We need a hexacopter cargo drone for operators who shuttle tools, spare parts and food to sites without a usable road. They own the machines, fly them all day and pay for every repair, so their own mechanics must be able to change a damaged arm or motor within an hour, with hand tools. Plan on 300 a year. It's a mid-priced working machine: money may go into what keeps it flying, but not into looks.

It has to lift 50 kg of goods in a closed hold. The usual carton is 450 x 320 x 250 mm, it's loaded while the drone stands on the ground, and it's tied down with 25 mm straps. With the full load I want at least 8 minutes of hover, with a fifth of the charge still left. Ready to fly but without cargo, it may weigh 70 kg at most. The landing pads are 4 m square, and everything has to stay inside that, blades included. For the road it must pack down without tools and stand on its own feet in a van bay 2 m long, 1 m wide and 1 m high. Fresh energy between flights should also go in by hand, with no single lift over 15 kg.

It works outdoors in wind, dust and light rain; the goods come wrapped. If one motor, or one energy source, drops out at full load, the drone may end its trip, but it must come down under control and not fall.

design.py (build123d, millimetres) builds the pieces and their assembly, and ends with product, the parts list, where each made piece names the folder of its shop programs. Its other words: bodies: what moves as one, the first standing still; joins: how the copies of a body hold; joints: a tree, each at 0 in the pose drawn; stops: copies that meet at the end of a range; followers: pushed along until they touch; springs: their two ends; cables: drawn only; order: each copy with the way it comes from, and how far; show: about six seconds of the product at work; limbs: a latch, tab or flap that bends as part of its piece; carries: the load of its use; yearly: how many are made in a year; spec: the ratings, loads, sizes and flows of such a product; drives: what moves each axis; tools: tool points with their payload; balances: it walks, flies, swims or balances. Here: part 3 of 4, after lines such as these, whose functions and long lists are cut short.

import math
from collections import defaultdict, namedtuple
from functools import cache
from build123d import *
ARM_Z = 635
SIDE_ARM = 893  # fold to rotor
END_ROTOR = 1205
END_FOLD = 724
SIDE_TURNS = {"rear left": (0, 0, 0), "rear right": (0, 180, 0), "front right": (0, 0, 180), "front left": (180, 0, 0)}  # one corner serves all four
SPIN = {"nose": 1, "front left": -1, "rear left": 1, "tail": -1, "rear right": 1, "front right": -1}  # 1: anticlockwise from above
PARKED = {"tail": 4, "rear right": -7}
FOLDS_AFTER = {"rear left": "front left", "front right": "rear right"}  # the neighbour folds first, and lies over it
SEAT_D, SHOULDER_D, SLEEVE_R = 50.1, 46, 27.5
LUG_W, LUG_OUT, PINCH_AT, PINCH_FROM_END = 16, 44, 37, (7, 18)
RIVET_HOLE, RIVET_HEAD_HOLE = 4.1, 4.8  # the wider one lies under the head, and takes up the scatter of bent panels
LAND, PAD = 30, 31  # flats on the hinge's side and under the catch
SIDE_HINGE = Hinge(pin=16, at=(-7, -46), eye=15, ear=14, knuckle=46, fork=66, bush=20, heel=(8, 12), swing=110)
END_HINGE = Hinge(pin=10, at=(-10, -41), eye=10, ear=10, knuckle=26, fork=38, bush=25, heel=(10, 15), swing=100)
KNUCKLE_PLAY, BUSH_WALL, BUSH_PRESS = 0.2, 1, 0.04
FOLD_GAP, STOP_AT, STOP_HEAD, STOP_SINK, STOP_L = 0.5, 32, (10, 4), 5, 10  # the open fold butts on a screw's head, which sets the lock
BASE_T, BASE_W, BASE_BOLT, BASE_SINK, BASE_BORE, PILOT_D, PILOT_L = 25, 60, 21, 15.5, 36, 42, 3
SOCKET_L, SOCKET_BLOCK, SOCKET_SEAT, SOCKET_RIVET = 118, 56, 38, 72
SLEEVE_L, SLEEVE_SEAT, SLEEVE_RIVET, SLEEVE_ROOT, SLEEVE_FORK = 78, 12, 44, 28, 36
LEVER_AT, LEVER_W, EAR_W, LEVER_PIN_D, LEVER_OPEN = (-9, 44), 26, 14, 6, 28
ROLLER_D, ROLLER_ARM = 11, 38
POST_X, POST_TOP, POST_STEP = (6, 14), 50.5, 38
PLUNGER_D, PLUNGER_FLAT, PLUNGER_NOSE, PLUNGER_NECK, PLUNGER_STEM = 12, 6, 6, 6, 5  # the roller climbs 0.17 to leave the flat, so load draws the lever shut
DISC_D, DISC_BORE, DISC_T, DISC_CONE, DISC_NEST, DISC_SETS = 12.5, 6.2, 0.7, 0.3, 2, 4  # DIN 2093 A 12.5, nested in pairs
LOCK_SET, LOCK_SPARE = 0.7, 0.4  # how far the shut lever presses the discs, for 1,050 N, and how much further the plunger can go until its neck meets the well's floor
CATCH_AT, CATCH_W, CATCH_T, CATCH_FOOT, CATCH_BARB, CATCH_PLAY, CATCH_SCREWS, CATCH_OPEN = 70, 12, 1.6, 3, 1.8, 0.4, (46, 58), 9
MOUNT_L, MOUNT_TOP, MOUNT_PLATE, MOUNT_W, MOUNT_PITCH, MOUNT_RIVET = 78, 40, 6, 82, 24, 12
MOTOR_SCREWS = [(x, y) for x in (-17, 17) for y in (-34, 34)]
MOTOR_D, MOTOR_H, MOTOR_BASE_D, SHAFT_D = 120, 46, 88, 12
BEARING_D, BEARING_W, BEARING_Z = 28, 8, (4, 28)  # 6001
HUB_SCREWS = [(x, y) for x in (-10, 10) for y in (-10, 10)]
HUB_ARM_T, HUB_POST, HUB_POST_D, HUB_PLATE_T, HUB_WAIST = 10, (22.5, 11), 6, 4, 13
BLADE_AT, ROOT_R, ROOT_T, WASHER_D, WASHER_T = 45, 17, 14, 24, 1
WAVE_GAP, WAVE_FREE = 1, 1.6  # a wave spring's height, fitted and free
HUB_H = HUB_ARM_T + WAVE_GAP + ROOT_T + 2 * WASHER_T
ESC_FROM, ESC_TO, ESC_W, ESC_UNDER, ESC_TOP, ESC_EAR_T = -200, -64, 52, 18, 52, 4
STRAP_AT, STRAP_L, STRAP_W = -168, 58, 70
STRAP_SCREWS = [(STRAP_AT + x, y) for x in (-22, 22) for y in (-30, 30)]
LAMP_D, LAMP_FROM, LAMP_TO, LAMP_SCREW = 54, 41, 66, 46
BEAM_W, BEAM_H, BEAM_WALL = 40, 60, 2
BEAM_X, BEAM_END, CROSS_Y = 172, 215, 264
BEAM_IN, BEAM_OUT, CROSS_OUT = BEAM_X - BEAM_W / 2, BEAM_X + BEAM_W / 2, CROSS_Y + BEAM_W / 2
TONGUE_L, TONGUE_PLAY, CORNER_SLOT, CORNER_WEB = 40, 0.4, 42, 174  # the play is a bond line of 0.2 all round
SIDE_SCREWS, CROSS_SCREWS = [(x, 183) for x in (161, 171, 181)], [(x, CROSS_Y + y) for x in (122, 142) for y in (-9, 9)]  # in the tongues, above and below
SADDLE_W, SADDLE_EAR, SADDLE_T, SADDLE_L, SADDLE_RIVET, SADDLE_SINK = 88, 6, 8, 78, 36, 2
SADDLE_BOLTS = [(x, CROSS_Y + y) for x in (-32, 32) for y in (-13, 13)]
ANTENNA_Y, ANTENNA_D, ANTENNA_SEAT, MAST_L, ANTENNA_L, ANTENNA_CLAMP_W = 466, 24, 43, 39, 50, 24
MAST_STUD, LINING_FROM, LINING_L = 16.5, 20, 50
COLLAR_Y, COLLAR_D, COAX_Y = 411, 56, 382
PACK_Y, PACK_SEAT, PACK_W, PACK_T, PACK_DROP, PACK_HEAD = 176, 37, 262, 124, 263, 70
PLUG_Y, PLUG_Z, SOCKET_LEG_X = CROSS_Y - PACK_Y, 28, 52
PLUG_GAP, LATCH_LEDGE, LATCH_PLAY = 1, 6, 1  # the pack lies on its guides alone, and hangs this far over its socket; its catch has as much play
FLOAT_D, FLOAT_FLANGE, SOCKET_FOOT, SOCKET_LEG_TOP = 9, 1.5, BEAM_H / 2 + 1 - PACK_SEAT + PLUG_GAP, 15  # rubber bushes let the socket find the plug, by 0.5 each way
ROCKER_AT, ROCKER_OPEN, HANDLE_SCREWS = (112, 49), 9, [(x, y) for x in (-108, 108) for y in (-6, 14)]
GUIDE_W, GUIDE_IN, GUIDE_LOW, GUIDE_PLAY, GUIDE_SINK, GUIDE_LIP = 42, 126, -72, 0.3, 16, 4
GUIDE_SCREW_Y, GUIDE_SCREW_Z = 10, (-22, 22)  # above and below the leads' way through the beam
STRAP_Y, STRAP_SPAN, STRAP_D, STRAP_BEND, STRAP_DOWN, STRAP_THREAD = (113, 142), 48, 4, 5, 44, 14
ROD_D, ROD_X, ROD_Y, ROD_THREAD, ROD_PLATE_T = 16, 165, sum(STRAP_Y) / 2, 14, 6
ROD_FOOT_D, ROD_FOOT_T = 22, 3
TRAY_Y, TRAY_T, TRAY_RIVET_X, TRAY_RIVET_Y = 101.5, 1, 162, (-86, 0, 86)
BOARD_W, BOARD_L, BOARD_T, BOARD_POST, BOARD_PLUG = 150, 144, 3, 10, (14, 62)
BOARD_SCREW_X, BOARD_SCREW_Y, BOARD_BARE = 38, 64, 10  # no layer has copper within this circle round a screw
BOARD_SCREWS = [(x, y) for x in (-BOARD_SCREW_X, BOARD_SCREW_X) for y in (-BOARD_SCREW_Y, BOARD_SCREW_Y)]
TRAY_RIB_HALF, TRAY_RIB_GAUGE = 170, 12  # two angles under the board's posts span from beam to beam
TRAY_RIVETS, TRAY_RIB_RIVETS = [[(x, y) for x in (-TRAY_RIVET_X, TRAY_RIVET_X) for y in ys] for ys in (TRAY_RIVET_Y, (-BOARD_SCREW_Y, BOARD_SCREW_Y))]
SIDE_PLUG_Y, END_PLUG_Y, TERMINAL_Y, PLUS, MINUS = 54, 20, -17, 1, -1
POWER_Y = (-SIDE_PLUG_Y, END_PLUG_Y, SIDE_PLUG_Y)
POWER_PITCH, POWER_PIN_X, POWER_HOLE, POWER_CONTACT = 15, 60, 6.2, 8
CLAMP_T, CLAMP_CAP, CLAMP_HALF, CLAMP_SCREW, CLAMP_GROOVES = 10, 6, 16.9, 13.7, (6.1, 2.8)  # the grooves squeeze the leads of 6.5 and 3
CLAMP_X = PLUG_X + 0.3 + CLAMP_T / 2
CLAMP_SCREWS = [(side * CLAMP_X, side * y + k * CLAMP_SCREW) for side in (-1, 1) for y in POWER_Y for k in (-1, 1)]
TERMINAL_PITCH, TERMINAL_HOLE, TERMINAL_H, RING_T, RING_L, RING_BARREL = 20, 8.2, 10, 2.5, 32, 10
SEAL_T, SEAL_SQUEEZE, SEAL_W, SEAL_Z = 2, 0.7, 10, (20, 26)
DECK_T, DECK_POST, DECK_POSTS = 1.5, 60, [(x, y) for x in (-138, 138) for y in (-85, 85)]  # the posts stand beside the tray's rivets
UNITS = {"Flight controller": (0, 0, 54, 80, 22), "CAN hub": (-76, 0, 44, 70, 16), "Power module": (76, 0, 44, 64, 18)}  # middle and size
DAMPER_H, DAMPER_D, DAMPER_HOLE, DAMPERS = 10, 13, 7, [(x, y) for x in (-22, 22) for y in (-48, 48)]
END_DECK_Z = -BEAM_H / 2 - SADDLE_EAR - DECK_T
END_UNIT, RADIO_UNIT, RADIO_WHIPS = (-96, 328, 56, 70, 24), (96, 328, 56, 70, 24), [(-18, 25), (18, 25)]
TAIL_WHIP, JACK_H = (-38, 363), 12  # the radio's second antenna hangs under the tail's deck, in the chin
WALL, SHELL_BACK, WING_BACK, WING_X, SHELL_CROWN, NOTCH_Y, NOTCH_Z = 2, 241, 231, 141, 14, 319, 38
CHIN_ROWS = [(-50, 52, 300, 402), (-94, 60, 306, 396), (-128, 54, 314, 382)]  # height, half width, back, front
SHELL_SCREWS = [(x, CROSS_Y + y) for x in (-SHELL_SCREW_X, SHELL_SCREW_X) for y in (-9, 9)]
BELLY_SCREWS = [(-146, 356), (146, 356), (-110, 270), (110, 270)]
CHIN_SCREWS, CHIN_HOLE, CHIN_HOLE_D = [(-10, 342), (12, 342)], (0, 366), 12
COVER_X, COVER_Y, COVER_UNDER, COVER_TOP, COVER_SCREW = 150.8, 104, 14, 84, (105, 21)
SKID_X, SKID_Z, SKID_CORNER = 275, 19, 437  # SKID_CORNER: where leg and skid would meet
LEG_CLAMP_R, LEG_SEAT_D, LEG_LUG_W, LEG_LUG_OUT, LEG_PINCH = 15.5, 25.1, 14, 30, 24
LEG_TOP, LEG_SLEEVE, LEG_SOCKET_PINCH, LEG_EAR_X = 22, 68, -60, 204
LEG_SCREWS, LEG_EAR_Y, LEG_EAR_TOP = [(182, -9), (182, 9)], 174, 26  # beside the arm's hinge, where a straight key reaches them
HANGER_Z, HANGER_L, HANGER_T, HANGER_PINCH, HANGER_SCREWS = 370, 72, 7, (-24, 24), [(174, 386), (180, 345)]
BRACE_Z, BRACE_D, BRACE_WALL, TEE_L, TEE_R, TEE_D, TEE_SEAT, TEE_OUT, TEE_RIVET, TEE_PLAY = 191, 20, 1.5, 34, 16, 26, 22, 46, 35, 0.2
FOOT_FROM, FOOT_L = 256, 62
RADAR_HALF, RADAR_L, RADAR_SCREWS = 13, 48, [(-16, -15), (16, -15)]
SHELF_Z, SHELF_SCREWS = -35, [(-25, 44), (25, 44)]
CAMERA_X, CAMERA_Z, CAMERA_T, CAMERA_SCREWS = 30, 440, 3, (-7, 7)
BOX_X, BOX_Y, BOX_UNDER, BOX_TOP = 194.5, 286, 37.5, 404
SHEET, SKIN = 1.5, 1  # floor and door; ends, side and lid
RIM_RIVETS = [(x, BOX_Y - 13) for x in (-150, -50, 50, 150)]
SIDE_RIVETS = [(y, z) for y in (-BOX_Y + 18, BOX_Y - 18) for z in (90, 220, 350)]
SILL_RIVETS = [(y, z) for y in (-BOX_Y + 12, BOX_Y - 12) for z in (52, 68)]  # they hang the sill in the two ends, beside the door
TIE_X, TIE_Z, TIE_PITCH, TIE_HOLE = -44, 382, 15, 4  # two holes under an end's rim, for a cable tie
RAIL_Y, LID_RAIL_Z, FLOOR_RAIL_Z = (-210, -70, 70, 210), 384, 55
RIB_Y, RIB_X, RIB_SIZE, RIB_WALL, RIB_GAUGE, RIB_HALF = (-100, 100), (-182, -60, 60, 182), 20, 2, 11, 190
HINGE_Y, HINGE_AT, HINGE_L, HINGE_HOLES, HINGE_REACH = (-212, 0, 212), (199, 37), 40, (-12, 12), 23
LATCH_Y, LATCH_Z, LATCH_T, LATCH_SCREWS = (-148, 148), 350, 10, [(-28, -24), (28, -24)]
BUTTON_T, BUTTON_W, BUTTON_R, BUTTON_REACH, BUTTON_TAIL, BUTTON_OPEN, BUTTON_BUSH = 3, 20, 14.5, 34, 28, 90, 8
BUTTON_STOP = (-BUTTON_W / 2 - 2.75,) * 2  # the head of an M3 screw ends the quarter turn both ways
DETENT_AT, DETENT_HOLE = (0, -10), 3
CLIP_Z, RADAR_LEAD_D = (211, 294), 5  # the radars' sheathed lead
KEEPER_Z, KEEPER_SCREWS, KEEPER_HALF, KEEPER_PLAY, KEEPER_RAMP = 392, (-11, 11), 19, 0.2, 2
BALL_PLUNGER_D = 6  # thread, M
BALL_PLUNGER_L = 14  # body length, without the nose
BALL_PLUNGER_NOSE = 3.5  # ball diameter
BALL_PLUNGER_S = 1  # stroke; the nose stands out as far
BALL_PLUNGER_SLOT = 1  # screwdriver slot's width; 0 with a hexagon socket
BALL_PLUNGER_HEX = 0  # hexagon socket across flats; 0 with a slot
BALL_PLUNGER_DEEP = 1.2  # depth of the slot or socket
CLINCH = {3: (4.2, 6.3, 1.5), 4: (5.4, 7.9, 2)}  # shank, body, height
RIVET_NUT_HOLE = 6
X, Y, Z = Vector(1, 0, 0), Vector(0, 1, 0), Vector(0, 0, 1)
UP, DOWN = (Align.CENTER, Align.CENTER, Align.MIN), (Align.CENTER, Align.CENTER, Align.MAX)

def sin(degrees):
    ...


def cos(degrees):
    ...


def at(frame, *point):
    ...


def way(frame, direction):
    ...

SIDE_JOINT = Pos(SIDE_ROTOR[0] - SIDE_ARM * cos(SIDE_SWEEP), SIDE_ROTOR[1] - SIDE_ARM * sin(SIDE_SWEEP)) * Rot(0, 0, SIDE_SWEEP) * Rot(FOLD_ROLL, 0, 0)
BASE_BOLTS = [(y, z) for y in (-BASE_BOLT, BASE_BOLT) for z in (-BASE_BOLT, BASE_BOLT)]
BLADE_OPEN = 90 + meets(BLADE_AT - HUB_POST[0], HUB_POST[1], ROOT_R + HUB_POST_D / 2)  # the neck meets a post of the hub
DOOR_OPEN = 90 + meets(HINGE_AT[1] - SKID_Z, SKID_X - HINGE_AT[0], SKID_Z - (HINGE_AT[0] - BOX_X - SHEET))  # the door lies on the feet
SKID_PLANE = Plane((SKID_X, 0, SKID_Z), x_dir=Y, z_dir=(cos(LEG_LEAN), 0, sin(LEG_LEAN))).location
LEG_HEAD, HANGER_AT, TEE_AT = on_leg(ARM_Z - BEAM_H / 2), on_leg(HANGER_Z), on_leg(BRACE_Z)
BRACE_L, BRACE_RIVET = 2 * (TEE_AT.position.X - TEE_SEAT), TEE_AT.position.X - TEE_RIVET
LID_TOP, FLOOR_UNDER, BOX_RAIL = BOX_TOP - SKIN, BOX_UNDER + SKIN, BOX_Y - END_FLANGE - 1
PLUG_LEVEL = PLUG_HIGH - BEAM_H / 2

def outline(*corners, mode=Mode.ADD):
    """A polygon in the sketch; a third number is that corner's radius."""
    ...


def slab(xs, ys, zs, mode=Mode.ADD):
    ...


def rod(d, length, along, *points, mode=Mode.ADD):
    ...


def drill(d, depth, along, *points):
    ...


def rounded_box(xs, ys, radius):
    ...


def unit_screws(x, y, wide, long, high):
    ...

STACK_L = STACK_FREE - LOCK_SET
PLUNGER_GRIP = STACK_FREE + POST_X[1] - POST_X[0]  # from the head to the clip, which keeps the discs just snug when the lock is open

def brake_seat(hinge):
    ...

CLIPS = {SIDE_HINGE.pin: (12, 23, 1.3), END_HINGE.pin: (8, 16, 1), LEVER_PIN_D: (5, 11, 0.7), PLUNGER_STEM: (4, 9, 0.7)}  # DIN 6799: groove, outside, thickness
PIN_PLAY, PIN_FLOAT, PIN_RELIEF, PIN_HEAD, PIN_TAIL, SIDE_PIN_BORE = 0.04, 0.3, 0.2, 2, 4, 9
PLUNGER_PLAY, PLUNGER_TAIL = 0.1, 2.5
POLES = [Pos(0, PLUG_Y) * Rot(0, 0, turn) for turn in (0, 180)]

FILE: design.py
def make_power_socket():
    with BuildPart() as part:
        extrude(Plane.YZ.offset(POWER_PIN_X - 6) * rounded_box((-15, 15), (0, 15), 3), amount=26)
        slab((POWER_PIN_X + 8, POWER_PIN_X + 20), (-13, 13), (2, 13), Mode.SUBTRACT)
        slab((POWER_PIN_X + 8, POWER_PIN_X + 20), (-1.5, 1.5), (10, 13))  # the key
        rod(POWER_CONTACT, 10, X, *[(POWER_PIN_X + 8, pole * POWER_PITCH / 2, 7.5) for pole in (-1, 1)])
        rod(POWER_HOLE - 0.2, BOARD_T + 1.5, -Z, *[(POWER_PIN_X, pole * POWER_PITCH / 2, 0) for pole in (-1, 1)])
    return part.part


def make_power_plug():
    with BuildPart() as part:
        slab((POWER_PIN_X + 8, POWER_PIN_X + 20), (-12.9, 12.9), (2.1, 12.9))
        slab((POWER_PIN_X + 8, POWER_PIN_X + 20), (-1.6, 1.6), (9.9, 13), Mode.SUBTRACT)
        drill(POWER_CONTACT - 0.08, 11, X, *[(POWER_PIN_X + 8, pole * POWER_PITCH / 2, 7.5) for pole in (-1, 1)])  # sprung sleeves, which grip the contacts
        extrude(Plane.YZ.offset(POWER_PIN_X + 20) * rounded_box((-15, 15), (0, 15), 3), amount=18)
    return part.part


TERMINAL_POLES = [Vector(POWER_PIN_X, pole * TERMINAL_PITCH / 2) for pole in (PLUS, MINUS)]


def make_pack_terminal():  # two tapped copper blocks in one housing
    xs = (POWER_PIN_X - 11, POWER_PIN_X + 14)
    with BuildPart() as part:
        extrude(rounded_box(xs, (0.5 - TERMINAL_PITCH, TERMINAL_PITCH - 0.5), 2), amount=TERMINAL_H)
        slab(xs, (-1.5, 1.5), (TERMINAL_H, 2 * TERMINAL_H))  # a wall between the lugs, which also keeps them from turning
        rod(TERMINAL_HOLE - 0.2, BOARD_T + 1.5, -Z, *TERMINAL_POLES)
        drill(8, TERMINAL_H - 1, -Z, *[p + Z * TERMINAL_H for p in TERMINAL_POLES])
    return part.part


def make_ring_lug():
    with BuildPart() as part:
        with BuildSketch():
            outline((-8, -8, 7.9), (18, -8, 3), (18, 8, 3), (-8, 8, 7.9))
        extrude(amount=RING_T)
        rod(RING_BARREL, RING_L - 14, X, (14, 0, RING_BARREL / 2 + 0.5))
        drill(8.4, RING_T, Z, (0, 0, 0))
    return part.part


def make_ball_plunger_body():
    r = BALL_PLUNGER_NOSE / 2
    lip = 0.12 * r
    mouth = math.sqrt(r * r - max(0, r - BALL_PLUNGER_S - lip) ** 2) + 0.02
    with BuildPart() as body:
        with Locations((0, 0, -BALL_PLUNGER_L / 2)):
            Cylinder(BALL_PLUNGER_D / 2, BALL_PLUNGER_L)
        chamfer(body.edges().filter_by(GeomType.CIRCLE), 0.08 * BALL_PLUNGER_D)
        with Locations((0, 0, -lip / 2)):
            Cylinder(mouth, lip, mode=Mode.SUBTRACT)  # rolled in, keeps the ball
        with Locations((0, 0, -lip - 0.3 * BALL_PLUNGER_L)):
            Cylinder(r + 0.05, 0.6 * BALL_PLUNGER_L, mode=Mode.SUBTRACT)  # room for the spring
        if BALL_PLUNGER_SLOT:
            with Locations((0, 0, BALL_PLUNGER_DEEP / 2 - BALL_PLUNGER_L)):
                Box(2 * BALL_PLUNGER_D, BALL_PLUNGER_SLOT, BALL_PLUNGER_DEEP, mode=Mode.SUBTRACT)
        else:
            with BuildSketch(Plane.XY.offset(-BALL_PLUNGER_L)):
                RegularPolygon(BALL_PLUNGER_HEX / 2, 6, major_radius=False)
            extrude(amount=BALL_PLUNGER_DEEP, mode=Mode.SUBTRACT)
    return body.part


def make_ball_plunger_ball():
    with BuildPart() as ball:
        with Locations((0, 0, BALL_PLUNGER_S - BALL_PLUNGER_NOSE / 2)):
            Sphere(BALL_PLUNGER_NOSE / 2)
    return ball.part


def make_obstacle_radar():
    with BuildPart() as part:
        extrude(Plane.XZ.offset(RADAR_HALF) * rounded_box((-31, 31), (-33, 22), 3), amount=18)
        drill(4, 9, -Y, *[(x, -RADAR_HALF, z) for x, z in RADAR_SCREWS])
    return part.part


def make_radome():
    with BuildPart() as part:
        extrude(Plane.XZ.offset(RADAR_HALF + 18) * rounded_box((-30, 30), (-32, 21), 3), amount=4)
    return part.part


def make_terrain_radar():
    with BuildPart() as part:
        extrude(Pos(0, 0, SHELF_Z) * rounded_box((-42, 42), (-10, 70), 5), amount=-14)
        drill(3, 8, -Z, *[(x, y, SHELF_Z) for x, y in SHELF_SCREWS])
    return part.part


def make_camera():
    with BuildPart() as part:
        extrude(Plane.XZ * rounded_box((-13, 13), (-13, 13), 3), amount=11, both=True)
        rod(24, CAMERA_X, -X, (0, 0, 0))  # its tilt drive
        rod(16, 18, Y, (0, 0, 0))
        drill(10, 1, -Y, (0, 18, 0))
        drill(3, 7, X, *[(-CAMERA_X, 0, z) for z in CAMERA_SCREWS])
    return part.part


def make_hinge_fixed_leaf():
    half = HINGE_L / 2
    with BuildPart() as part:
        slab((-HINGE_REACH - 8, -3), (-half, half), (0, SHEET))
        slab((-5, 0), (-7.2, 7.2), (-1, 3), Mode.SUBTRACT)
        rod(8, half - 7.2, Y, (0, -half, 0), (0, 7.2, 0))
        rod(3, HINGE_L, Y, (0, -half, 0))
        drill(RIVET_HOLE, SHEET, Z, *[(-HINGE_REACH, y, 0) for y in HINGE_HOLES])
    return part.part


def make_hinge_moving_leaf():
    inside = BOX_X + SHEET - HINGE_AT[0]
    with BuildPart() as part:
        slab((inside, inside + SHEET), (-HINGE_L / 2, HINGE_L / 2), (5, HINGE_REACH + 8))
        slab((inside, inside + SHEET), (-7, 7), (1, 5))
        rod(8, 14, Y, (0, -7, 0))
        drill(3.1, 14, Y, (0, -7, 0))
        drill(RIVET_HOLE, SHEET, X, *[(inside, y, HINGE_REACH) for y in HINGE_HOLES])
    return part.part


# ---------------------------------------------------------------- standard parts

HEADS = {"ISO4762": {3: (5.5, 3, 2.5), 4: (7, 4, 3), 5: (8.5, 5, 4), 6: (10, 6, 5)},  # diameter, height, key
         "ISO7380": {3: (5.7, 1.65, 2), 4: (7.6, 2.2, 2.5), 5: (9.5, 2.75, 3), 6: (10.5, 3.3, 4), 8: (14, 4.4, 5)},
         "ISO10642": {5: (11.2, 3.1, 3)}, "DIN7984": {6: (*STOP_HEAD, 4)}}
NUTS = {3: (5.5, 2.4, 4), 4: (7, 3.2, 5), 5: (8, 4.7, 6.2)}  # ISO 10511: across flats, hexagon, height


def make_screw(standard, m, length):
    d, high, key = HEADS[standard][m]
    cap = [(m / 2, 0), (d / 2, 0), (d / 2, high * 0.9), (d * 0.45, high), (0, high)]
    head = {"ISO4762": cap, "DIN7984": cap,
            "ISO7380": [(m / 2, 0), (d / 2, 0), (d / 2, high * 0.15), (d * 0.43, high * 0.55), (d * 0.28, high), (0, high)],
            "ISO10642": [(m / 2, -high), (d / 2, 0), (0, 0)]}[standard]
    with BuildPart() as part:
        with BuildSketch(Plane.XZ):
            outline((0, -length), (m / 2 - 0.4, -length), (m / 2, 0.4 - length), *head)
        revolve(axis=Axis.Z)
        with BuildSketch(Plane.XY.offset(head[-1][1])):
            RegularPolygon(key / 2, 6, major_radius=False)
        extrude(amount=-high * 0.55, mode=Mode.SUBTRACT)
    return part.part


def make_bush(hinge):
    return make_ring(hinge.pin, hinge.pin + 2 * BUSH_WALL + BUSH_PRESS, hinge.bush)

def make_lock_spring():  # the stack of discs, as the shut lever presses it
    pitch, cone, bore, rim, land = STACK_L / DISC_SETS, STACK_L / DISC_SETS - DISC_NEST * DISC_T, DISC_BORE / 2, DISC_D / 2, 0.3
    with BuildPart() as part:
        with BuildSketch(Plane.XZ):
            for k in range(DISC_SETS):
                under = [(r, k * pitch + cone * ((r < (bore + rim) / 2) != k % 2)) for r in (bore, bore + land, rim - land, rim)]
                outline(*under, *[(r, z + pitch - cone) for r, z in under[::-1]])
        revolve(axis=Axis.Z)
    return part.part


def make_stop_screw():
    return make_screw("DIN7984", 6, STOP_L)


def make_wave_spring(bore, outside, thick):
    """Three waves, drawn at their free height about the middle of the gap: 0.3 into each face that they press."""
    wave = lambda angle: (WAVE_GAP - thick + (WAVE_FREE - thick) * cos(3 * angle)) / 2
    rims = [Edge.make_spline([Vector(d / 2 * cos(a), d / 2 * sin(a), wave(a)) for a in range(0, 360, 15)], periodic=True, parameters=list(range(25))) for d in (bore, outside)]
    with BuildPart() as part:
        add(Solid.extrude(Face.make_surface_from_curves(*rims), Z * thick))
    return part.part


def make_lock_nut(m):
    flats, hexagon, high = NUTS[m]
    with BuildPart() as part:
        with BuildSketch():
            RegularPolygon(flats / 2, 6, major_radius=False)
        extrude(amount=hexagon)
        Cylinder(flats * 0.46, high, align=UP)
        drill(m, high, Z, (0, 0, 0))
    return part.part


def make_ring(bore, outside, high):
    with BuildPart() as part:
        Cylinder(outside / 2, high, align=UP)
        drill(bore, high, Z, (0, 0, 0))
    return part.part


def make_clip(d):
    groove, outside, thick = CLIPS[d]
    with BuildPart() as part:
        add(make_ring(groove, outside, thick))
        slab((0, outside), (-groove * 0.42, groove * 0.42), (0, thick), Mode.SUBTRACT)
    return part.part


def make_rivet(grip):
    """Blind rivet 4 mm, as set."""
    with BuildPart() as part:
        with BuildSketch(Plane.XZ):
            outline((1.2, 1.7), (2.7, 1.4), (4.2, 0.6), (4.2, 0), (2, 0), (2, -grip), (2.9, -grip - 1.2), (2.2, -grip - 4), (0, -grip - 4), (0, 0.5), (1.2, 0.5))
        revolve(axis=Axis.Z)
    return part.part


def make_rivet_nut():
    """Blind rivet nut M4, as set in a beam's wall."""
    shank = RIVET_NUT_HOLE / 2
    with BuildPart() as part:
        with BuildSketch(Plane.XZ):
            outline((2.35, 1), (4.5, 1), (4.5, 0), (shank, 0), (shank, -BEAM_WALL), (4, -BEAM_WALL), (4, -BEAM_WALL - 1.2), (shank, -BEAM_WALL - 2), (shank, -10), (2, -10), (2, -5.5), (2.35, -5.5))
        revolve(axis=Axis.Z)
    return part.part


def make_clinch_nut(m):
    shank, body, high = CLINCH[m]
    with BuildPart() as part:
        Cylinder(body / 2, high, align=UP)
        Cylinder(shank / 2, 0.9, align=DOWN)
        drill(m, high + 1, -Z, (0, 0, high))
    return part.part


def make_standoff(m, high):
    with BuildPart() as part:
        with BuildSketch():
            RegularPolygon(NUTS[m][0] / 2, 6, major_radius=False)
            Circle(m / 2, mode=Mode.SUBTRACT)
        extrude(amount=high)
    return part.part


# ---------------------------------------------------------------- putting it together
# Every screw that has no lock nut is set with medium thread locker, which is not listed

places, bodies = defaultdict(list), defaultdict(list, frame=[])
order, joins, joints, stops, followers, springs, limbs, drives, cables = [], [], [], [], [], [], [], [], []
SCREWS = {"ISO4762": "Cap screw", "ISO7380": "Button screw", "ISO10642": "Countersunk screw"}
RIVETS = {2: "Skin rivet", 2.5: "Floor rivet", 3: "Sheet rivet", 3.5: "Rib rivet", 4: "Tube rivet", 4.5: "Brace rivet", 5: "Tray rivet", 5.5: "Tee rivet"}  # by grip
BODY = Pos(0, 0, ARM_Z)
ENDS = {"tail": BODY, "nose": BODY * Rot(0, 0, 180)}
SIDES = (Location(), Rot(0, 0, 180))
HINGES = {name: END_HINGE if name in ENDS else SIDE_HINGE for name in SPIN}


def xyz(vector):
    return [round(c, 4) for c in Vector(vector)]


def mirrored(frame):
    """The frame's image in the plane y = 0, for the piece of the other hand."""
    flip = lambda v: (v.X, -v.Y, v.Z)
    return Plane(flip(frame.position), x_dir=flip(way(frame, X)), z_dir=flip(way(frame, Z))).location


def facing(frame, point, direction):
    return frame * Plane(point, z_dir=direction).location


class Bench:
    """A group that is built aside, or the whole aircraft. Points and directions are given in its frame."""

    def __init__(self, frame=Location(), body="frame", steps=None):
        self.frame, self.body, self.steps = frame, body, [] if steps is None else steps

    def within(self, frame=Location(), body=None):
        return Bench(self.frame * frame, body or self.body, self.steps)

    def copy(self, name, place=Location()):
        places[name].append(self.frame * place)
        bodies[self.body].append(f"{name}-{len(places[name])}")
        return bodies[self.body][-1]

    def step(self, copies, side=None, travel=0, **words):
        self.steps.append({"put": copies, **({"from": xyz(way(self.frame, side)), "travel": travel} if side else {}), **words})
        return copies

    def put(self, name, place=Location(), side=None, travel=0, **words):
        return self.step([self.copy(name, place)], side, travel, **words)[0]

    def take(self, name, group, side=None, travel=0, **words):
        self.steps.append({"group": name, "steps": group.steps})
        self.step(["@" + name], side, travel, **words)

    def stick(self, name, side, travel, points):
        """Small parts whose z points to the side that they come from."""
        return self.step([self.copy(name, facing(Location(), p, side)) for p in points], side, travel)

    def screw(self, standard, m, length, side, *points):
        return self.stick(f"{SCREWS[standard]} M{m}x{length}", side, length + 1, points)

    def nut(self, m, side, *points):
        return self.stick(f"Lock nut M{m}", side, 18, points)

    def rivet(self, grip, side, *points):
        return self.stick(RIVETS[grip], side, grip + 5, points)

    def insert(self, name, into, side, *points):
        joins.extend([nut, into, "stake" if name == "Rivet nut" else "press"] for nut in self.stick(name, side, 11, points))  # a rivet nut is pulled into its bulge, a clinch nut pressed home

    def pinch(self, clamp, tube, width, side, *points):
        self.screw("ISO4762", 4, width, side, *[Vector(p) + side * width / 2 for p in points])
        joins.append([clamp, tube, "clamp"])

    def sleeve(self, clamp, tube, end, rivet):
        """Draws a tube's sleeve shut, and rivets it from both sides. Tube and rivets go in wet, with jointing compound."""
        side = Z * math.copysign(1, way(self.frame, Z).Z + 0.01)
        self.pinch(clamp, tube, LUG_W, side, *[(end - math.copysign(back, end), -PINCH_AT, 0) for back in PINCH_FROM_END])
        for side in (Z, -Z):
            self.rivet(4, side, X * rivet + side * SLEEVE_R)

    def pin(self, name, d, grip, point):
        """A pin, from above if it stands upright, and its clip."""
        here = self.within(Pos(*point) * Rot(180 * (way(self.frame, Z).Z < -0.5), 0, 0))
        here.put(name, Pos(0, 0, grip / 2), Z, grip + PIN_TAIL + 1)
        groove, _, thick = CLIPS[d]
        here.put(f"Clip {groove}", Pos(0, 0, -grip / 2 - PIN_FLOAT - 0.025 - thick), -X, 14)

    def hinge(self, name, on, moves, point, axis, **words):
        joints.append({"name": name, "type": "hinge", "on": on, "moves": moves, "at": xyz(at(self.frame, *point)), "axis": xyz(way(self.frame, axis)), **words})


def stop(joint, value, *between):
    stops.append({"joint": joint, "at": value, "between": list(between)})


def build_end_frame(end):
    """A cross beam with its two corners, its saddle."""
    bench = Bench(ENDS[end])
    top = BEAM_H / 2
    cross = bench.put("Cross beam", Pos(0, CROSS_Y))
    bench.insert("Rivet nut", cross, Z, *[(x, y, top) for x, y in SHELL_SCREWS], *[(side * SOCKET_LEG_X, CROSS_Y, top) for side in (-1, 1)])
    for turn in (0, 180):
        corner = bench.within(Rot(0, turn, 0))
        joins.append([corner.put("Corner", side=X, travel=TONGUE_L + 2), cross, "glue"])
        for side in (Z, -Z):
            corner.screw("ISO7380", 5, 10, side, *[Vector(x, y) + side * top for x, y in CROSS_SCREWS])
    joins.append([bench.put("Beam grommet", facing(Location(), (0, CROSS_OUT, 0), Y), Y, 10), cross, "snap"])
    root = bench.within(Pos(0, CROSS_OUT) * Rot(0, 0, 90))
    saddle = root.put("Saddle", side=X, travel=BEAM_W + 2)
    joins.append([bench.put("Saddle edging", Pos(0, CROSS_Y, top + SADDLE_EAR), Z, 12), cross, "snap"])
    deck = Bench(bench.frame * Pos(0, 0, END_DECK_Z))
    plate = deck.put("End deck")
    deck.insert("Clinch nut M4", plate, Z, *[(x, y, DECK_T) for x, y in BELLY_SCREWS])
    for name, unit in (("Satellite receiver", END_UNIT), ("Radio", RADIO_UNIT))[:1 + (end == "nose")]:
        deck.put(name, Pos(*unit[:2], DECK_T), Z, 10)
        deck.screw("ISO7380", 3, 8, -Z, *unit_screws(*unit))
    if end == "nose":
        deck.within(Pos(*RADIO_UNIT[:2], DECK_T + RADIO_UNIT[4])).stick("Radio antenna", Z, 8, RADIO_WHIPS[:1])
    else:
        deck.put("Antenna jack", Pos(*TAIL_WHIP, DECK_T), Z, 10)
        deck.stick("Radio antenna", -Z, 8, [TAIL_WHIP])
    bench.take(f"{end} deck", deck, -Z, 40)
    bench.screw("ISO4762", 5, 80, Z, *[(x, y, top + SADDLE_EAR - SADDLE_SINK) for x, y in SADDLE_BOLTS])
    bench.nut(5, -Z, *[(x, y, END_DECK_Z) for x, y in SADDLE_BOLTS])
    stub = bench.put("Stub tube", Rot(0, 0, 90), Y, SADDLE_L)
    root.sleeve(saddle, stub, SADDLE_L, SADDLE_RIVET)
    joins.append([bench.put("Grommet", Rot(0, 0, 90), -X, 10), stub, "snap"])
    collar = bench.put("Collar", Pos(0, COLLAR_Y) * Rot(-90, 0, 0), Y, END_FOLD - COLLAR_Y)
    joins.append([collar, stub, "press"])
    mast = bench.within(Plane((0, ANTENNA_Y, 0), x_dir=Y, z_dir=X).location)
    mast.pinch(mast.put("Antenna clamp", side=X, travel=END_FOLD - ANTENNA_Y + 5), stub, LUG_W, Z, (0, -PINCH_AT, 0))
    post = bench.put("Mast", Pos(0, ANTENNA_Y, ANTENNA_SEAT), Z, MAST_STUD + 2)
    joins.append([bench.put("Lead sleeve", Pos(0, ANTENNA_Y, LINING_FROM), Z, ANTENNA_SEAT + MAST_L), post, "press"])
    bench.put("Antenna", Pos(0, ANTENNA_Y, ANTENNA_SEAT + MAST_L), Z, 11)
    return bench, stub


def build_frame(craft):
    stubs = {}
    group, stubs["tail"] = build_end_frame("tail")
    craft.take("tail frame", group)
    for k, side in enumerate(SIDES):
        group = Bench(BODY * side)
        beam_copy = group.put("Side beam", Pos(BEAM_X, 0))
        group.insert("Rivet nut", beam_copy, -X, *[(BEAM_IN, sy * (PACK_Y - GUIDE_SCREW_Y), z) for sy in (-1, 1) for z in GUIDE_SCREW_Z])
        joins.append([group.put("Beam edging", Plane((BEAM_IN, 0, 0), x_dir=Y, z_dir=-X).location, -X, 10), beam_copy, "snap"])
        joins.append([group.put("Bay seal", on_side(BEAM_IN - SEAL_T), -X, 10), beam_copy, "glue"])
        for sy in (-1, 1):
            group.put("Battery guide", Pos(0, sy * PACK_Y), -X, 10)
            group.screw("ISO4762", 4, 20, -X, *[(GUIDE_IN + GUIDE_SINK, sy * (PACK_Y - GUIDE_SCREW_Y), z) for z in GUIDE_SCREW_Z])
        craft.take(f"side beam {k + 1}", group, -Y, TONGUE_L + 5)
    group, stubs["nose"] = build_end_frame("nose")
    craft.take("nose frame", group, -Y, TONGUE_L + 5)
    # The frame is squared and screwed up in its jig, and the tongues are bonded with toughened epoxy, whose 0.2 mm glass beads keep the gap under the screws.
    # At peak thrust a tongue's face passes 5 kN: 3.8 MPa on 1,300 mm2, a fifth of the bond's strength. The screws keep it from peeling.
    for k, turn in enumerate(SIDE_TURNS.values(), 1):  # the corners were put in this order
        joins.append([f"Corner-{k}", f"Side beam-{1 + (way(Rot(*turn), X).X < 0)}", "glue"])
    for side in (Z, -Z):
        craft.within(BODY).screw("ISO7380", 5, 10, side, *[Vector(sx * x, sy * y) + side * BEAM_H / 2 for x, y in SIDE_SCREWS for sx in (-1, 1) for sy in (-1, 1)])
    return stubs


def build_centre_bay(craft):
    bay = Bench(BODY * Pos(0, 0, -BEAM_H / 2))
    tray = bay.put("Tray")
    for side in SIDES:
        bay.within(side).insert("Clinch nut M3", tray, -Y, *[(x, TRAY_Y - TRAY_T, BEAM_H / 2 + COVER_SCREW[1]) for x in (-COVER_SCREW[0], COVER_SCREW[0])])
    bay.insert("Clinch nut M3", tray, -Z, *[(x, y, -TRAY_T) for x, y in CLAMP_SCREWS])
    bay.step([bay.copy("Tray rib", side * Pos(0, BOARD_SCREW_Y + TRAY_RIB_GAUGE, -TRAY_T) * Rot(180, 0, 0)) for side in SIDES], -Z, 10)
    for name, m, points, under in (("Board standoff", 3, BOARD_SCREWS, TRAY_T + RIB_WALL), ("Deck standoff", 4, DECK_POSTS, TRAY_T)):
        bay.stick(name, Z, 10, points)
        bay.screw("ISO7380", m, 8, -Z, *[(x, y, -under) for x, y in points])
    board = Bench(bay.frame * Pos(0, 0, BOARD_POST + BOARD_T))
    copper = board.put("Distribution board", Pos(0, 0, -BOARD_T))
    for side in SIDES:
        row = [*[board.copy("Power socket", side * Pos(0, y)) for y in POWER_Y], board.copy("Pack terminal", side * Pos(0, TERMINAL_Y))]
        joins.extend([socket, copper, "solder"] for socket in board.step(row, Z, 10))
    bay.take("distribution board", board, Z, 20)
    bay.screw("ISO7380", 3, 6, Z, *[(x, y, BOARD_POST + BOARD_T) for x, y in BOARD_SCREWS])
    craft.take("centre bay", bay, -Z, 100)
    bay = craft.within(bay.frame)
    bay.rivet(3, -Z, *[(x, y, -TRAY_T) for x, y in TRAY_RIVETS])
    bay.rivet(5, -Z, *[(x, y, -TRAY_T - RIB_WALL) for x, y in TRAY_RIB_RIVETS])


def build_deck(craft):
    """The arms' plugs go in and their leads are clamped, the packs' lugs are screwed down, and the avionics go over them."""
    board = craft.within(BODY * Pos(0, 0, BOARD_POST + BOARD_T - BEAM_H / 2))
    for side in SIDES:
        plugs = board.within(side)
        plugs.step([plugs.copy("Power plug", Pos(0, y)) for y in POWER_Y], X, 14)
        bay = craft.within(BODY * side * Pos(CLAMP_X, 0, PLUG_LEVEL))
        for name, up, out in (("Lead clamp", -1, X), ("Clamp cap", 1, Z)):  # the lower half slides in under the leads
            for y in POWER_Y:
                bay.put(name, Plane((0, y, 0), x_dir=Y * up, z_dir=X).location, out, 14)
        bay.screw("ISO4762", 3, 30, Z, *[(0, y + k * CLAMP_SCREW, CLAMP_CAP) for y in POWER_Y for k in (-1, 1)])
        terminal = plugs.within(Pos(0, TERMINAL_Y, TERMINAL_H))
        terminal.step([terminal.copy("Ring lug", Pos(pole)) for pole in TERMINAL_POLES], Z, 15)
        terminal.screw("ISO7380", 8, 10, Z, *[pole + Z * RING_T for pole in TERMINAL_POLES])
    joins.extend([f"Power plug-{k}", f"Power socket-{k}", "press"] for k in range(1, 2 * len(POWER_Y) + 1))  # sprung contacts, which are unplugged by hand
    deck = Bench(BODY * Pos(0, 0, DECK_POST - BEAM_H / 2))
    plate = deck.put("Deck")
    for name in ("CAN hub", "Power module"):
        deck.put(name, Pos(*UNITS[name][:2], DECK_T), Z, 10)
        deck.screw("ISO7380", 3, 8, -Z, *unit_screws(*UNITS[name]))
    dampers = deck.stick("Damper", Z, 5, [(x, y, DECK_T) for x, y in DAMPERS])
    damped = Bench(deck.frame * Pos(0, 0, DECK_T + DAMPER_H))
    carrier = damped.put("Damped plate")
    damped.put("Flight controller", Pos(0, 0, DECK_T), Z, 10)
    damped.screw("ISO7380", 3, 8, -Z, *unit_screws(*UNITS["Flight controller"]))
    deck.take("flight controller", damped, Z, 10)
    joins.extend([damper, piece, "snap"] for damper in dampers for piece in (plate, carrier))
    craft.take("avionics deck", deck, Z, 25)
    craft.within(deck.frame).screw("ISO7380", 4, 8, Z, *[(x, y, DECK_T) for x, y in DECK_POSTS])


def fit_lower_shell(craft, end):
    group = Bench(ENDS[end])
    shell = group.put("Lower shell")
    if end == "nose":
        chin, y = CHIN_ROWS[-1][0], CHIN_SCREWS[0][1]
        joins.append([group.put("Chin grommet", facing(Location(), (*CHIN_HOLE, chin), -Z), -Z, 10), shell, "snap"])
        group.put("Camera bracket", Pos(0, y, chin), -Z, 10)
        group.screw("ISO7380", 3, 12, -Z, *[(*p, chin - CAMERA_T) for p in CHIN_SCREWS])
        group.nut(3, Z, *[(*p, chin + WALL) for p in CHIN_SCREWS])
        camera = group.within(Pos(0, y, CAMERA_Z - ARM_Z))
        camera.put("Camera", side=X, travel=10)
        camera.screw("ISO7380", 3, 8, -X, *[(-CAMERA_X - CAMERA_T, 0, z) for z in CAMERA_SCREWS])
    craft.take(f"{end} belly", group, -Z, 130)
    craft.within(ENDS[end]).screw("ISO4762", 4, 8, -Z, *[(x, y, END_DECK_Z - WALL) for x, y in BELLY_SCREWS])


def fit_landing_frame(craft, k):
    group = Bench(SIDES[k])
    tube = group.put("Landing frame", SKID_PLANE)
    for hand, sign, turn in (("A", 1, lambda frame: frame), ("B", -1, mirrored)):
        joins.append([group.put("Foot", Pos(SKID_X, sign * FOOT_FROM, SKID_Z) * Rot(-90 * sign, 0, 0), along=tube), tube, "press"])
        tee = group.within(turn(TEE_AT))
        ring = tee.put("Tee", side=Z, travel=460)
        for side in (Y, -Y):
            joins.extend([rivet, piece, "stake"] for rivet in tee.rivet(5.5, side, side * TEE_R) for piece in (ring, tube))  # blind rivets, set by their mandrels
        for name, frame, travel, screws in ((f"Box hanger {hand}", HANGER_AT, 280, [(LEG_PINCH, 0, z) for z in HANGER_PINCH]),
                                            (f"Leg socket {hand}", LEG_HEAD, LEG_SLEEVE, [(-LEG_PINCH, 0, LEG_SOCKET_PINCH)])):
            here = group.within(turn(frame))
            here.pinch(here.put(name, side=Z, travel=travel), tube, LEG_LUG_W, Y * sign, *screws)
    craft.take(f"landing frame {k + 1}", group, way(SIDES[k], X), 80)
    craft.within(SIDES[k]).screw("ISO7380", 6, 25, X, *[(LEG_EAR_X, side * y, ARM_Z + z) for y, z in LEG_SCREWS for side in (-1, 1)])


def build_landing_gear(craft):
    fit_landing_frame(craft, 0)
    brace = Plane((0, TEE_AT.position.Y, BRACE_Z), x_dir=X, z_dir=X.cross(way(TEE_AT, Y))).location
    craft.put("Brace", brace, -X, TEE_OUT)
    front = Bench()
    tube = front.put("Brace", SIDES[1] * brace)
    radar = front.within(Pos(0, -TEE_AT.position.Y, BRACE_Z))
    clamp = radar.put("Radar clamp", side=X, travel=BRACE_L / 2 + RADAR_L)
    radar.screw("ISO4762", 4, 25, Y, *[(x, RADAR_HALF, -z) for x, z in RADAR_SCREWS])
    shelf = Bench(radar.frame)
    shelf.put("Radar shelf")
    shelf.put("Terrain radar", side=-Z, travel=10)
    shelf.screw("ISO7380", 3, 8, Z, *[(x, y, SHELF_Z + DECK_T) for x, y in SHELF_SCREWS])
    radar.take("terrain radar", shelf, Y, 30)
    case, radome = radar.step([radar.copy("Obstacle radar"), radar.copy("Radome")], -Y, 20)
    radar.screw("ISO4762", 4, 35, Y, *[(x, RADAR_HALF + DECK_T, z) for x, z in RADAR_SCREWS])
    joins.extend([[clamp, tube, "clamp"], [radome, case, "glue"]])
    craft.take("front brace", front, -X, TEE_OUT)
    fit_landing_frame(craft, 1)
    for turn in SIDES:
        for side in (Y, -Y):
            craft.within(turn * brace).rivet(4.5, side, *[X * x + side * TEE_D / 2 for x in (-BRACE_RIVET, BRACE_RIVET)])


def on_side(x, y=0, z=0):
    return Plane((x, y, z), x_dir=Y, z_dir=X).location


def fit_door(box, keeper):
    door = box.within(body="door")
    panel = door.put("Door", on_side(BOX_X), X, 30)
    for y in HINGE_Y:
        place = Pos(HINGE_AT[0], y, HINGE_AT[1])
        box.step([box.copy("Hinge leaf", place), door.copy("Hinge door leaf", place)], X, 40)
    box.rivet(3, -Z, *[(HINGE_AT[0] - HINGE_REACH, y + dy, FLOOR_UNDER - SHEET) for y in HINGE_Y for dy in HINGE_HOLES])
    door.rivet(3, X, *[(BOX_X + 2 * SHEET, y + dy, HINGE_AT[1] + HINGE_REACH) for y in HINGE_Y for dy in HINGE_HOLES])
    for k, y in enumerate(LATCH_Y, 1):
        latch, name = door.within(on_side(BOX_X + SHEET, y, LATCH_Z)), f"turn button {k}"
        latch.put("Latch plate", side=Z, travel=10)
        latch.screw("ISO7380", 4, 10, -Z, *[(x, y, -SHEET) for x, y in LATCH_SCREWS])
        button = latch.within(body=name).put("Turn button", Pos(0, 0, LATCH_T), -Y, 40)
        pin, = latch.screw("ISO4762", 3, 8, Z, (*BUTTON_STOP, LATCH_T))
        latch.put("Button bush", Pos(0, 0, LATCH_T), Z, 10)  # the pivot screw is drawn tight against it
        latch.put("Wave washer", Pos(0, 0, LATCH_T + BUTTON_T), Z, 10)
        latch.put("Button washer", Pos(0, 0, LATCH_T + BUTTON_T + WAVE_GAP), Z, 10)
        latch.screw("ISO7380", 5, 25, Z, (0, 0, LATCH_T + BUTTON_T + WAVE_GAP + 1.2))
        latch.nut(5, -Z, (0, 0, -SHEET))
        plunger = latch.within(Pos(*DETENT_AT, LATCH_T))
        proud = (BALL_PLUNGER_NOSE - math.sqrt(BALL_PLUNGER_NOSE ** 2 - DETENT_HOLE ** 2)) / 2  # as the ball lies in its hole
        _, ball = plunger.step([plunger.copy("Ball plunger"), plunger.within(body=f"detent {k}").copy("Plunger ball", Pos(0, 0, proud - BALL_PLUNGER_S))], -Z, BALL_PLUNGER_L + 2)
        joints.append({"name": f"detent {k}", "type": "slide", "on": "door", "moves": f"detent {k}", "at": xyz(plunger.frame.position), "axis": xyz(way(plunger.frame, -Z)), "range": [proud - BALL_PLUNGER_S, proud]})
        followers.append({"joint": f"detent {k}", "between": [ball, button], "toward": -1})
        latch.hinge(name, "door", name, (0, 0, 0), Z, range=[0, BUTTON_OPEN], holds_by=[ball, button])
        for end in (0, BUTTON_OPEN):
            stop(name, end, button, pin)
    box.hinge("door", "frame", "door", (HINGE_AT[0], 0, HINGE_AT[1]), Y, range=[0, DOOR_OPEN], after={f"turn button {k}": BUTTON_OPEN for k in (1, 2)}, holds_by=["Turn button-1", keeper])
    stop("door", 0, panel, "Box end-1")
    stop("door", DOOR_OPEN, panel, "Foot-1")


def build_box(craft):
    box = Bench()
    rods = [(sx * ROD_X, sy * ROD_Y) for sx in (-1, 1) for sy in (-1, 1)]
    box.put("Box floor")
    box.step([box.copy("Floor rib", Pos(0, y + RIB_GAUGE, FLOOR_UNDER) * Rot(180, 0, 0)) for y in RIB_Y], -Z, 10)
    box.rivet(3.5, Z, *[(x, y, FLOOR_UNDER + SHEET) for x in RIB_X for y in RIB_Y])
    lid = Bench()
    lid.put("Box lid")
    lid.stick("Rod foot", Z, 10, [(x, y, LID_TOP) for x, y in rods])
    lid.stick("Hanger rod", Z, 10, [(x, y, LID_TOP + ROD_FOOT_T) for x, y in rods])
    lid.screw("ISO7380", 5, 16, -Z, *[(x, y, LID_TOP - SKIN) for x, y in rods])
    plates = [side * Pos(BEAM_X, y, ARM_Z - BEAM_H / 2) for side in SIDES for y in (-ROD_Y, ROD_Y)]
    lid.step([lid.copy("Rod plate", place) for place in plates], Z, 10)
    lid.screw("ISO10642", 5, 16, Z, *[(x, y, ARM_Z - BEAM_H / 2) for x, y in rods])
    keepers = lid.step([lid.copy("Keeper", on_side(BOX_X, y, KEEPER_Z)) for y in LATCH_Y], X, 10)
    lid.screw("ISO7380", 4, 10, -X, *[(BOX_X - SKIN, y + dy, KEEPER_Z) for y in LATCH_Y for dy in KEEPER_SCREWS])
    for k, side in enumerate(SIDES):
        end = box.within(side)
        end.put("Box end", side=Y, travel=40)
        end.rivet(2.5, -Z, *[(x, y, BOX_UNDER) for x, y in RIM_RIVETS])
        if k == 0:
            box.take("box lid", lid, -Y, 40)
        end.rivet(2, Z, *[(x, y, BOX_TOP) for x, y in RIM_RIVETS])
    box.rivet(2.5, X, *[(BOX_X, y, z) for y, z in SILL_RIVETS])
    for z in CLIP_Z:
        joins.append([box.put("Cable clip", Plane((-TIE_X, -BOX_Y, z), x_dir=X, z_dir=-Y).location, -Y, 10), "Box end-2", "glue"])  # by its own adhesive back
    joins.append([box.put("Cable tie", Pos(-TIE_X, -BOX_Y, TIE_Z), in_place="tied"), "Box end-2", "tie"])
    fit_door(box, keepers[0])
    craft.take("cargo box", box, -Z, 620)
    for side in SIDES:
        end = craft.within(side)  # through the side that is still open
        end.step([end.copy("Button screw M5x8", facing(Location(), (sx * x, BOX_Y - SKIN, z), -Y)) for x, z in HANGER_SCREWS for sx in (-1, 1)], path=[xyz(way(side, -Y * 40)), [0, 0, -80]])
        straps = craft.within(BODY * side * Pos(BEAM_X, 0))
        ys = [sy * y for y in STRAP_Y for sy in (-1, 1)]
        straps.step([straps.copy("U-bolt", Pos(0, y)) for y in ys], Z, 80)
        straps.nut(4, -Z, *[(x, y, -BEAM_H / 2 - ROD_PLATE_T) for x in (-STRAP_SPAN / 2, STRAP_SPAN / 2) for y in ys])
    craft.put("Box side", on_side(-BOX_X - SKIN), -Z, BOX_TOP)
    craft.rivet(2, -X, *[(-BOX_X - SKIN, y, z) for y, z in SIDE_RIVETS + [(y, LID_RAIL_Z) for y in RAIL_Y]])
    craft.rivet(2.5, -X, *[(-BOX_X - SKIN, y, FLOOR_RAIL_Z) for y in RAIL_Y])


def fit_lock(bench, name, lever_name):
    """The lever with its roller goes on to its ear; the roller drops behind the plunger of the other half."""
    lever = Bench(bench.frame * Pos(*LEVER_AT), f"{name} lever")
    handle = lever.put(lever_name)
    roller = lever.put("Roller", Pos(ROLLER_ARM, 0), -Y, 15)
    lever.pin("Lever pin", LEVER_PIN_D, LEVER_W, (ROLLER_ARM, 0, 0))
    bench.take(f"{name} lever", lever, path=[xyz(way(bench.frame, move)) for move in ((2.2, 0, 0), (0, 9, 0), (28, 0, 0), (14, 26, 0))])
    bench.pin("Lever pin", LEVER_PIN_D, LEVER_W, (*LEVER_AT, 0))
    return handle, roller


def fit_brake(bench, fork, hinge):
    joins.append([bench.put("Brake pad", brake_seat(hinge).location, -Y, 35), fork, "glue"])


def fit_stop(bench):
    """The screw that the open fold butts on, in the half that has the fork. With the arm folded it is turned out until the lever shuts with 50 to 70 N; a locking patch keeps it there."""
    return bench.stick("Stop screw", X, STOP_L + STOP_SINK + 1, [(FOLD_GAP - STOP_HEAD[1], STOP_AT, 0)])[0]


def fit_plunger(bench, name, lug):
    """The lock's plunger with its discs and its clip, in the half that has the knuckle."""
    post, moving = bench.within(Plane((POST_X[1], LEVER_AT[1], 0), x_dir=Y, z_dir=X).location), f"{name} plunger"
    head = post.within(Pos(0, 0, STACK_L), moving)
    discs = post.put("Lock spring", side=X, travel=20)  # from above the post
    plunger = head.put("Lock plunger", side=Z, travel=PLUNGER_GRIP + PLUNGER_TAIL + 1)
    groove, _, thick = CLIPS[PLUNGER_STEM]
    clip = head.put(f"Clip {groove}", Pos(0, 0, -PLUNGER_GRIP - 0.025 - thick) * Rot(0, 0, 180), X, 14)
    joints.append({"name": moving, "type": "slide", "on": bench.body, "moves": moving, "at": xyz(post.frame.position), "axis": xyz(way(post.frame, -Z)), "range": [-LOCK_SET, LOCK_SPARE]})
    springs.append({"copy": discs, "from": [bench.body, xyz(post.frame.position)], "to": [moving, xyz(head.frame.position)]})
    stop(moving, -LOCK_SET, clip, lug)
    stop(moving, LOCK_SPARE, plunger, lug)
    return plunger


def fit_catch(bench, name, lug, hinge):
    """Bushes and catch of the half that has the knuckle."""
    for side in (Z, -Z)[:hinge.knuckle // hinge.bush]:
        place = facing(Location(), Vector(hinge.at) + side * (hinge.knuckle / 2 - hinge.bush - 0.5), side)
        joins.append([bench.put("Side bush" if hinge is SIDE_HINGE else "Bush", place, side, hinge.bush + 1), lug, "press"])
    catch = bench.put("Catch", side=Y, travel=10)
    bench.screw("ISO7380", 3, 8, Y, *[(x, PAD + CATCH_FOOT, 0) for x in CATCH_SCREWS])
    root = PAD + CATCH_FOOT + 1
    limbs.append({"name": f"{name} catch", "of": catch, "box": [[CATCH_AT - CATCH_T - 1, root, -CATCH_W], [CATCH_AT + 2, root + 25, CATCH_W]],
                  "at": xyz(at(bench.frame, CATCH_AT - CATCH_T / 2, root, 0)), "axis": xyz(way(bench.frame, Z)), "range": [0, CATCH_OPEN]})
    return catch


def fit_pod(pod, name, tube):
    """Motor, speed controller and lamp on the tube's end. Motor and controller are bought wired to each other, and go on as one."""
    joins.append([pod.put("Slot edging", side=Z, travel=10), tube, "snap"])
    pod.pinch(pod.put("Motor mount", side=X, travel=MOUNT_L + 20), tube, LUG_W, Y, *[(k * MOUNT_PITCH, 0, -PINCH_AT) for k in (-1, 0, 1)])
    for side in (Y, -Y):
        pod.rivet(4, side, X * MOUNT_RIVET + side * SLEEVE_R)
    motor = pod.within(Pos(0, 0, MOUNT_TOP))
    base, stator, controller = motor.copy("Motor base"), motor.copy("Motor stator"), pod.copy("Speed controller")
    bell = motor.within(body=f"{name} rotor").copy("Motor bell", Rot(0, 0, PARKED.get(name, 0)))
    motor.step([base, stator, *[motor.copy("Motor bearing", Pos(0, 0, z)) for z in BEARING_Z], bell, controller], Z, 20)
    pod.screw("ISO4762", 4, 12, -Z, *[(x, y, MOUNT_TOP - MOUNT_PLATE) for x, y in MOTOR_SCREWS])
    joins.append([controller, tube, "clamp"])
    joins.append([pod.put("Controller strap", Pos(STRAP_AT, 0), -Z, 45), tube, "clamp"])
    pod.screw("ISO4762", 4, 12, Z, *[(x, y, ESC_UNDER + ESC_EAR_T) for x, y in STRAP_SCREWS])
    pod.put("Position lamp", side=X, travel=15)
    pod.screw("ISO7380", 3, 10, -Z, (LAMP_SCREW, 0, -LAMP_D / 2))
    pod.hinge(f"{name} rotor", pod.body, f"{name} rotor", (0, 0, MOUNT_TOP), Z)
    # The peak gives 37 kgf. The 111 x 22 stack sustains 10 N m (an air-gap shear of 23 kPa), which gives 21 kgf, 127 kg in all.
    # With a full 50 kg inside the box the aircraft weighs 113 kg: hover takes 8.9 N m, and 9.2 at 15 degrees of lean.
    drives.append({"joint": f"{name} rotor", "by": [stator, bell], "rated": 10, "peak": 17, "speed": 3200 * 6, "brake": False})

def fit_propeller(craft, name, pod):
    rotor = craft.within(pod * Pos(0, 0, MOUNT_TOP + MOTOR_H) * Rot(0, 0, 90 + PARKED.get(name, 0)), f"{name} rotor")
    hub = rotor.put("Hub", side=Z, travel=10)
    rotor.screw("ISO4762", 4, 16, Z, *[(x, y, HUB_ARM_T) for x, y in HUB_SCREWS])
    for letter, side in zip("ab", SIDES):
        pivot, blade_name = rotor.within(side * Pos(BLADE_AT, 0, HUB_ARM_T)), f"{name} blade {letter}"
        pivot.put("Blade spring", side=Z, travel=20)  # its 150 N give 0.7 N m of friction: twice the blade's weight, and a few newtons at its tip
        washer = pivot.put("Friction washer", Pos(0, 0, WAVE_GAP), Z, 20)
        wing = pivot.within(body=blade_name).put("Blade CCW" if SPIN[name] > 0 else "Blade CW", Pos(0, 0, WAVE_GAP + WASHER_T + ROOT_T / 2), Z, 20)
        pivot.put("Friction washer", Pos(0, 0, WAVE_GAP + WASHER_T + ROOT_T), Z, 10)
        pivot.put("Blade spacer", side=Z, travel=20)
        pivot.hinge(blade_name, rotor.body, blade_name, (0, 0, 0), Z, range=[-BLADE_OPEN, BLADE_OPEN], holds_by=[washer, wing])
        for sign in (-1, 1):
            stop(blade_name, sign * BLADE_OPEN, wing, hub)
    rotor.put("Hub plate", Pos(0, 0, HUB_H), Z, 10)
    rotor.screw("ISO7380", 8, 30, Z, *[(x, 0, HUB_H + HUB_PLATE_T) for x in (-BLADE_AT, BLADE_AT)])


def stowed(name):
    """What comes before an arm folds: its blades lie back along it, and its lock is open."""
    return {f"{name} rotor": -PARKED.get(name, 0), f"{name} blade a": 90, f"{name} blade b": -90, f"{name} catch": CATCH_OPEN, f"{name} lever": LEVER_OPEN}


def add_fold(bench, name, sign, fork, lug, butt, plunger, catch, handle, roller, first):
    """The lever draws the fold on to its stop screw with 1,050 N, and passes dead centre at 1,300 N. Thrust on an end arm only presses the stop harder;
    what opens a fold (an end arm's weight at 3 g, a side arm's torque and lean at peak thrust) pulls 420 and 700 N at the roller."""
    hinge, fold, lever = HINGES[name], f"{name} fold", f"{name} lever"
    bench.hinge(fold, "frame", f"{name} arm", (*hinge.at, 0), Z * sign, range=[0, hinge.swing], after={**first, **stowed(name)}, holds_by=[roller, plunger])
    bench.hinge(lever, "frame" if sign < 0 else f"{name} arm", lever, (*LEVER_AT, 0), Z, range=[0, LEVER_OPEN], after={f"{name} catch": CATCH_OPEN}, holds_by=[catch, handle])
    followers.append({"joint": f"{name} plunger", "between": [plunger, roller], "toward": -1})
    stop(fold, 0, butt, lug)
    stop(fold, hinge.swing, fork, lug)
    for end in (0, LEVER_OPEN):
        stop(lever, end, handle, fork)


def fit_side_arm(craft, name):
    joint = craft.within(BODY * Rot(*SIDE_TURNS[name]) * SIDE_JOINT)
    out = way(joint.frame, X)
    pod = Plane(at(joint.frame, SIDE_ARM, 0, 0), x_dir=out, z_dir=Z).location
    base = joint.put("Hinge base", side=X, travel=10)
    fit_brake(joint, base, SIDE_HINGE)
    butt = fit_stop(joint)
    joint.screw("ISO4762", 6, 20, X, *[(-BASE_SINK, y, z) for y, z in BASE_BOLTS])
    arm = Bench(body=f"{name} arm")
    root = arm.within(joint.frame)
    socket = root.put("Arm socket")
    plunger = fit_plunger(root, name, socket)
    catch = fit_catch(root, name, socket, SIDE_HINGE)
    tube = arm.put("Side tube", pod, out, SOCKET_L)
    root.sleeve(socket, tube, SOCKET_L, SOCKET_RIVET)
    fit_pod(arm.within(pod), name, tube)
    joint.take(f"{name} arm", arm, X, 35)
    joint.pin("Side pin", SIDE_HINGE.pin, SIDE_HINGE.fork, (*SIDE_HINGE.at, 0))
    handle, roller = fit_lock(joint, name, "Side lever")
    over = FOLDS_AFTER.get(name)
    add_fold(joint, name, -1, base, socket, butt, plunger, catch, handle, roller, {**stowed(over), f"{over} fold": SIDE_HINGE.swing} if over else {})
    return pod


def fit_end_arm(craft, name, stub):
    joint = craft.within(ENDS[name] * Plane((0, END_FOLD, 0), x_dir=-Y, z_dir=-X).location)
    pod = ENDS[name] * Pos(0, END_ROTOR) * Rot(0, 0, 90)
    half = Bench(joint.frame)
    inner = half.put("Inner sleeve")
    plunger = fit_plunger(half, name, inner)
    catch = fit_catch(half, name, inner, END_HINGE)
    joint.take(f"{name} sleeve", half, -X, SLEEVE_L)
    joint.sleeve(inner, stub, SLEEVE_L, SLEEVE_RIVET)
    arm = Bench(body=f"{name} arm")
    root = arm.within(joint.frame)
    outer = root.put("Outer sleeve")
    fit_brake(root, outer, END_HINGE)
    butt = fit_stop(root)
    tube = arm.put("End tube", pod, way(pod, X), SLEEVE_L)
    root.sleeve(outer, tube, -SLEEVE_L, -SLEEVE_RIVET)
    fit_pod(arm.within(pod), name, tube)
    joint.take(f"{name} arm", arm, -X, 30)
    joint = joint.within(body=f"{name} arm")
    joint.pin("End pin", END_HINGE.pin, END_HINGE.fork, (*END_HINGE.at, 0))
    handle, roller = fit_lock(joint, name, "End lever")
    add_fold(joint, name, 1, outer, inner, butt, plunger, catch, handle, roller, {})
    return pod


def close_end(craft, end):
    bench = craft.within(ENDS[end])
    socket, feet = bench.within(Pos(0, PACK_Y, PACK_SEAT - PLUG_GAP)), (-SOCKET_LEG_X, SOCKET_LEG_X)
    socket.step([socket.copy("Battery socket"), *[socket.copy("Battery pole", place) for place in POLES], *[socket.copy("Socket bush", Pos(x, PLUG_Y, SOCKET_FOOT)) for x in feet]], Z, 20)
    socket.screw("ISO4762", 4, 30, Z, *[(x, PLUG_Y, SOCKET_LEG_TOP) for x in feet])
    bench.put("Upper shell", side=Z, travel=90)
    bench.screw("ISO4762", 4, 14, Z, *[(x, y, BEAM_H / 2 + 1 + WALL) for x, y in SHELL_SCREWS])


def load_battery(craft, end, guide):
    name = f"{end} battery"
    pack = craft.within(ENDS[end] * Pos(0, PACK_Y, PACK_SEAT), name)
    case, handle, display = [pack.copy(part) for part in ("Battery", "Battery handle", "Battery display")]
    rocker = pack.within(body=f"{name} catch").copy("Battery catch")
    pack.step([case, handle, display, rocker], Z, PACK_DROP + 90)  # the sprung catch rides over its ledge and snaps under it
    pack.stick("Handle screw", Z, 11, [(x, y, PACK_HEAD + 3) for x, y in HANDLE_SCREWS])
    joints.append({"name": name, "type": "slide", "on": "frame", "moves": name, "at": xyz(pack.frame.position), "axis": [0, 0, 1], "range": [0, PACK_DROP + 90], "comes_out": True,
                   "after": {f"{name} catch": ROCKER_OPEN}, "holds_by": "hand"})  # lifted by hand; in flight its catch holds it down
    pack.hinge(f"{name} catch", name, f"{name} catch", (0, *ROCKER_AT), X, range=[0, ROCKER_OPEN], holds_by=[rocker, case])  # by a spring inside the pack, which is not drawn
    stop(name, 0, case, guide)


@cache
def build():
    craft = Bench(steps=order)
    stubs = build_frame(craft)
    build_centre_bay(craft)
    for end in ENDS:
        fit_lower_shell(craft, end)
    build_landing_gear(craft)
    build_box(craft)
    pods = {**{name: fit_side_arm(craft, name) for name in SIDE_TURNS}, **{end: fit_end_arm(craft, end, stubs[end]) for end in ENDS}}
    build_deck(craft)
    craft.put("Centre cover", BODY, Z, 80)
    for side in SIDES:
        craft.within(BODY * side).screw("ISO7380", 3, 8, Y, *[(x, COVER_Y - 0.1, COVER_SCREW[1]) for x in (-COVER_SCREW[0], COVER_SCREW[0])])
    for end in ENDS:
        close_end(craft, end)
    for name, pod in pods.items():
        fit_propeller(craft, name, pod)
    for end, guide in zip(ENDS, ("Battery guide-2", "Battery guide-1")):
        load_battery(craft, end, guide)
    return pods


PODS = build()

# ---------------------------------------------------------------- wiring
# Signal leads of several cores are drawn as one cable each, and the braided sleeve that guards each bundle at its fold is left out

def lead(d, finish, *corners, bend=3.2):
    """A cable through the corners (body, point), rounded to a radius of that many diameters; a corner that has a direction too is passed along it."""
    points, through = [Vector(corner[1]) for corner in corners], []
    ways = [(b - a).normalized() for a, b in zip(points, points[1:])]
    through.append((corners[0][0], points[0], ways[0]))
    for (body, _, *along), point, before, after in zip(corners[1:], points[1:], ways, ways[1:]):
        back = 0 if along else bend * d * math.tan(math.radians(before.get_angle(after)) / 2)
        through += [(body, point - before * back, before), (body, point + after * back, after)] if back > 0.05 else [(body, point, *(along or [after]))]
    through.append((corners[-1][0], points[-1], ways[-1]))
    cables.append({"d": d, "finish": f"{finish} rubber", "through": [[body, xyz(p), xyz(w)] for body, p, w in through]})


def slack(pod, body, start):
    """Three turns inside the arm's tube, which swell and shrink again: they pay out the 100 mm that the fold takes."""
    first = at(pod.inverse(), *start)
    near, angle = math.hypot(first.Y, first.Z), math.degrees(math.atan2(first.Z, first.Y))

    def point(turns):
        radius = near + (SLACK_R - near) * sin(90 * min(turns, 1, 3 - turns)) ** 2
        return Vector(first.X + SLACK_PITCH * turns, radius * cos(angle + 360 * turns), radius * sin(angle + 360 * turns))

    coil = [(point(k / 8), (point(k / 8 + 0.01) - point(k / 8 - 0.01)).normalized()) for k in range(25)]
    return [(body, at(pod, *p), way(pod, along)) for p, along in (*coil, (first + X * (3 * SLACK_PITCH + 28), X))]
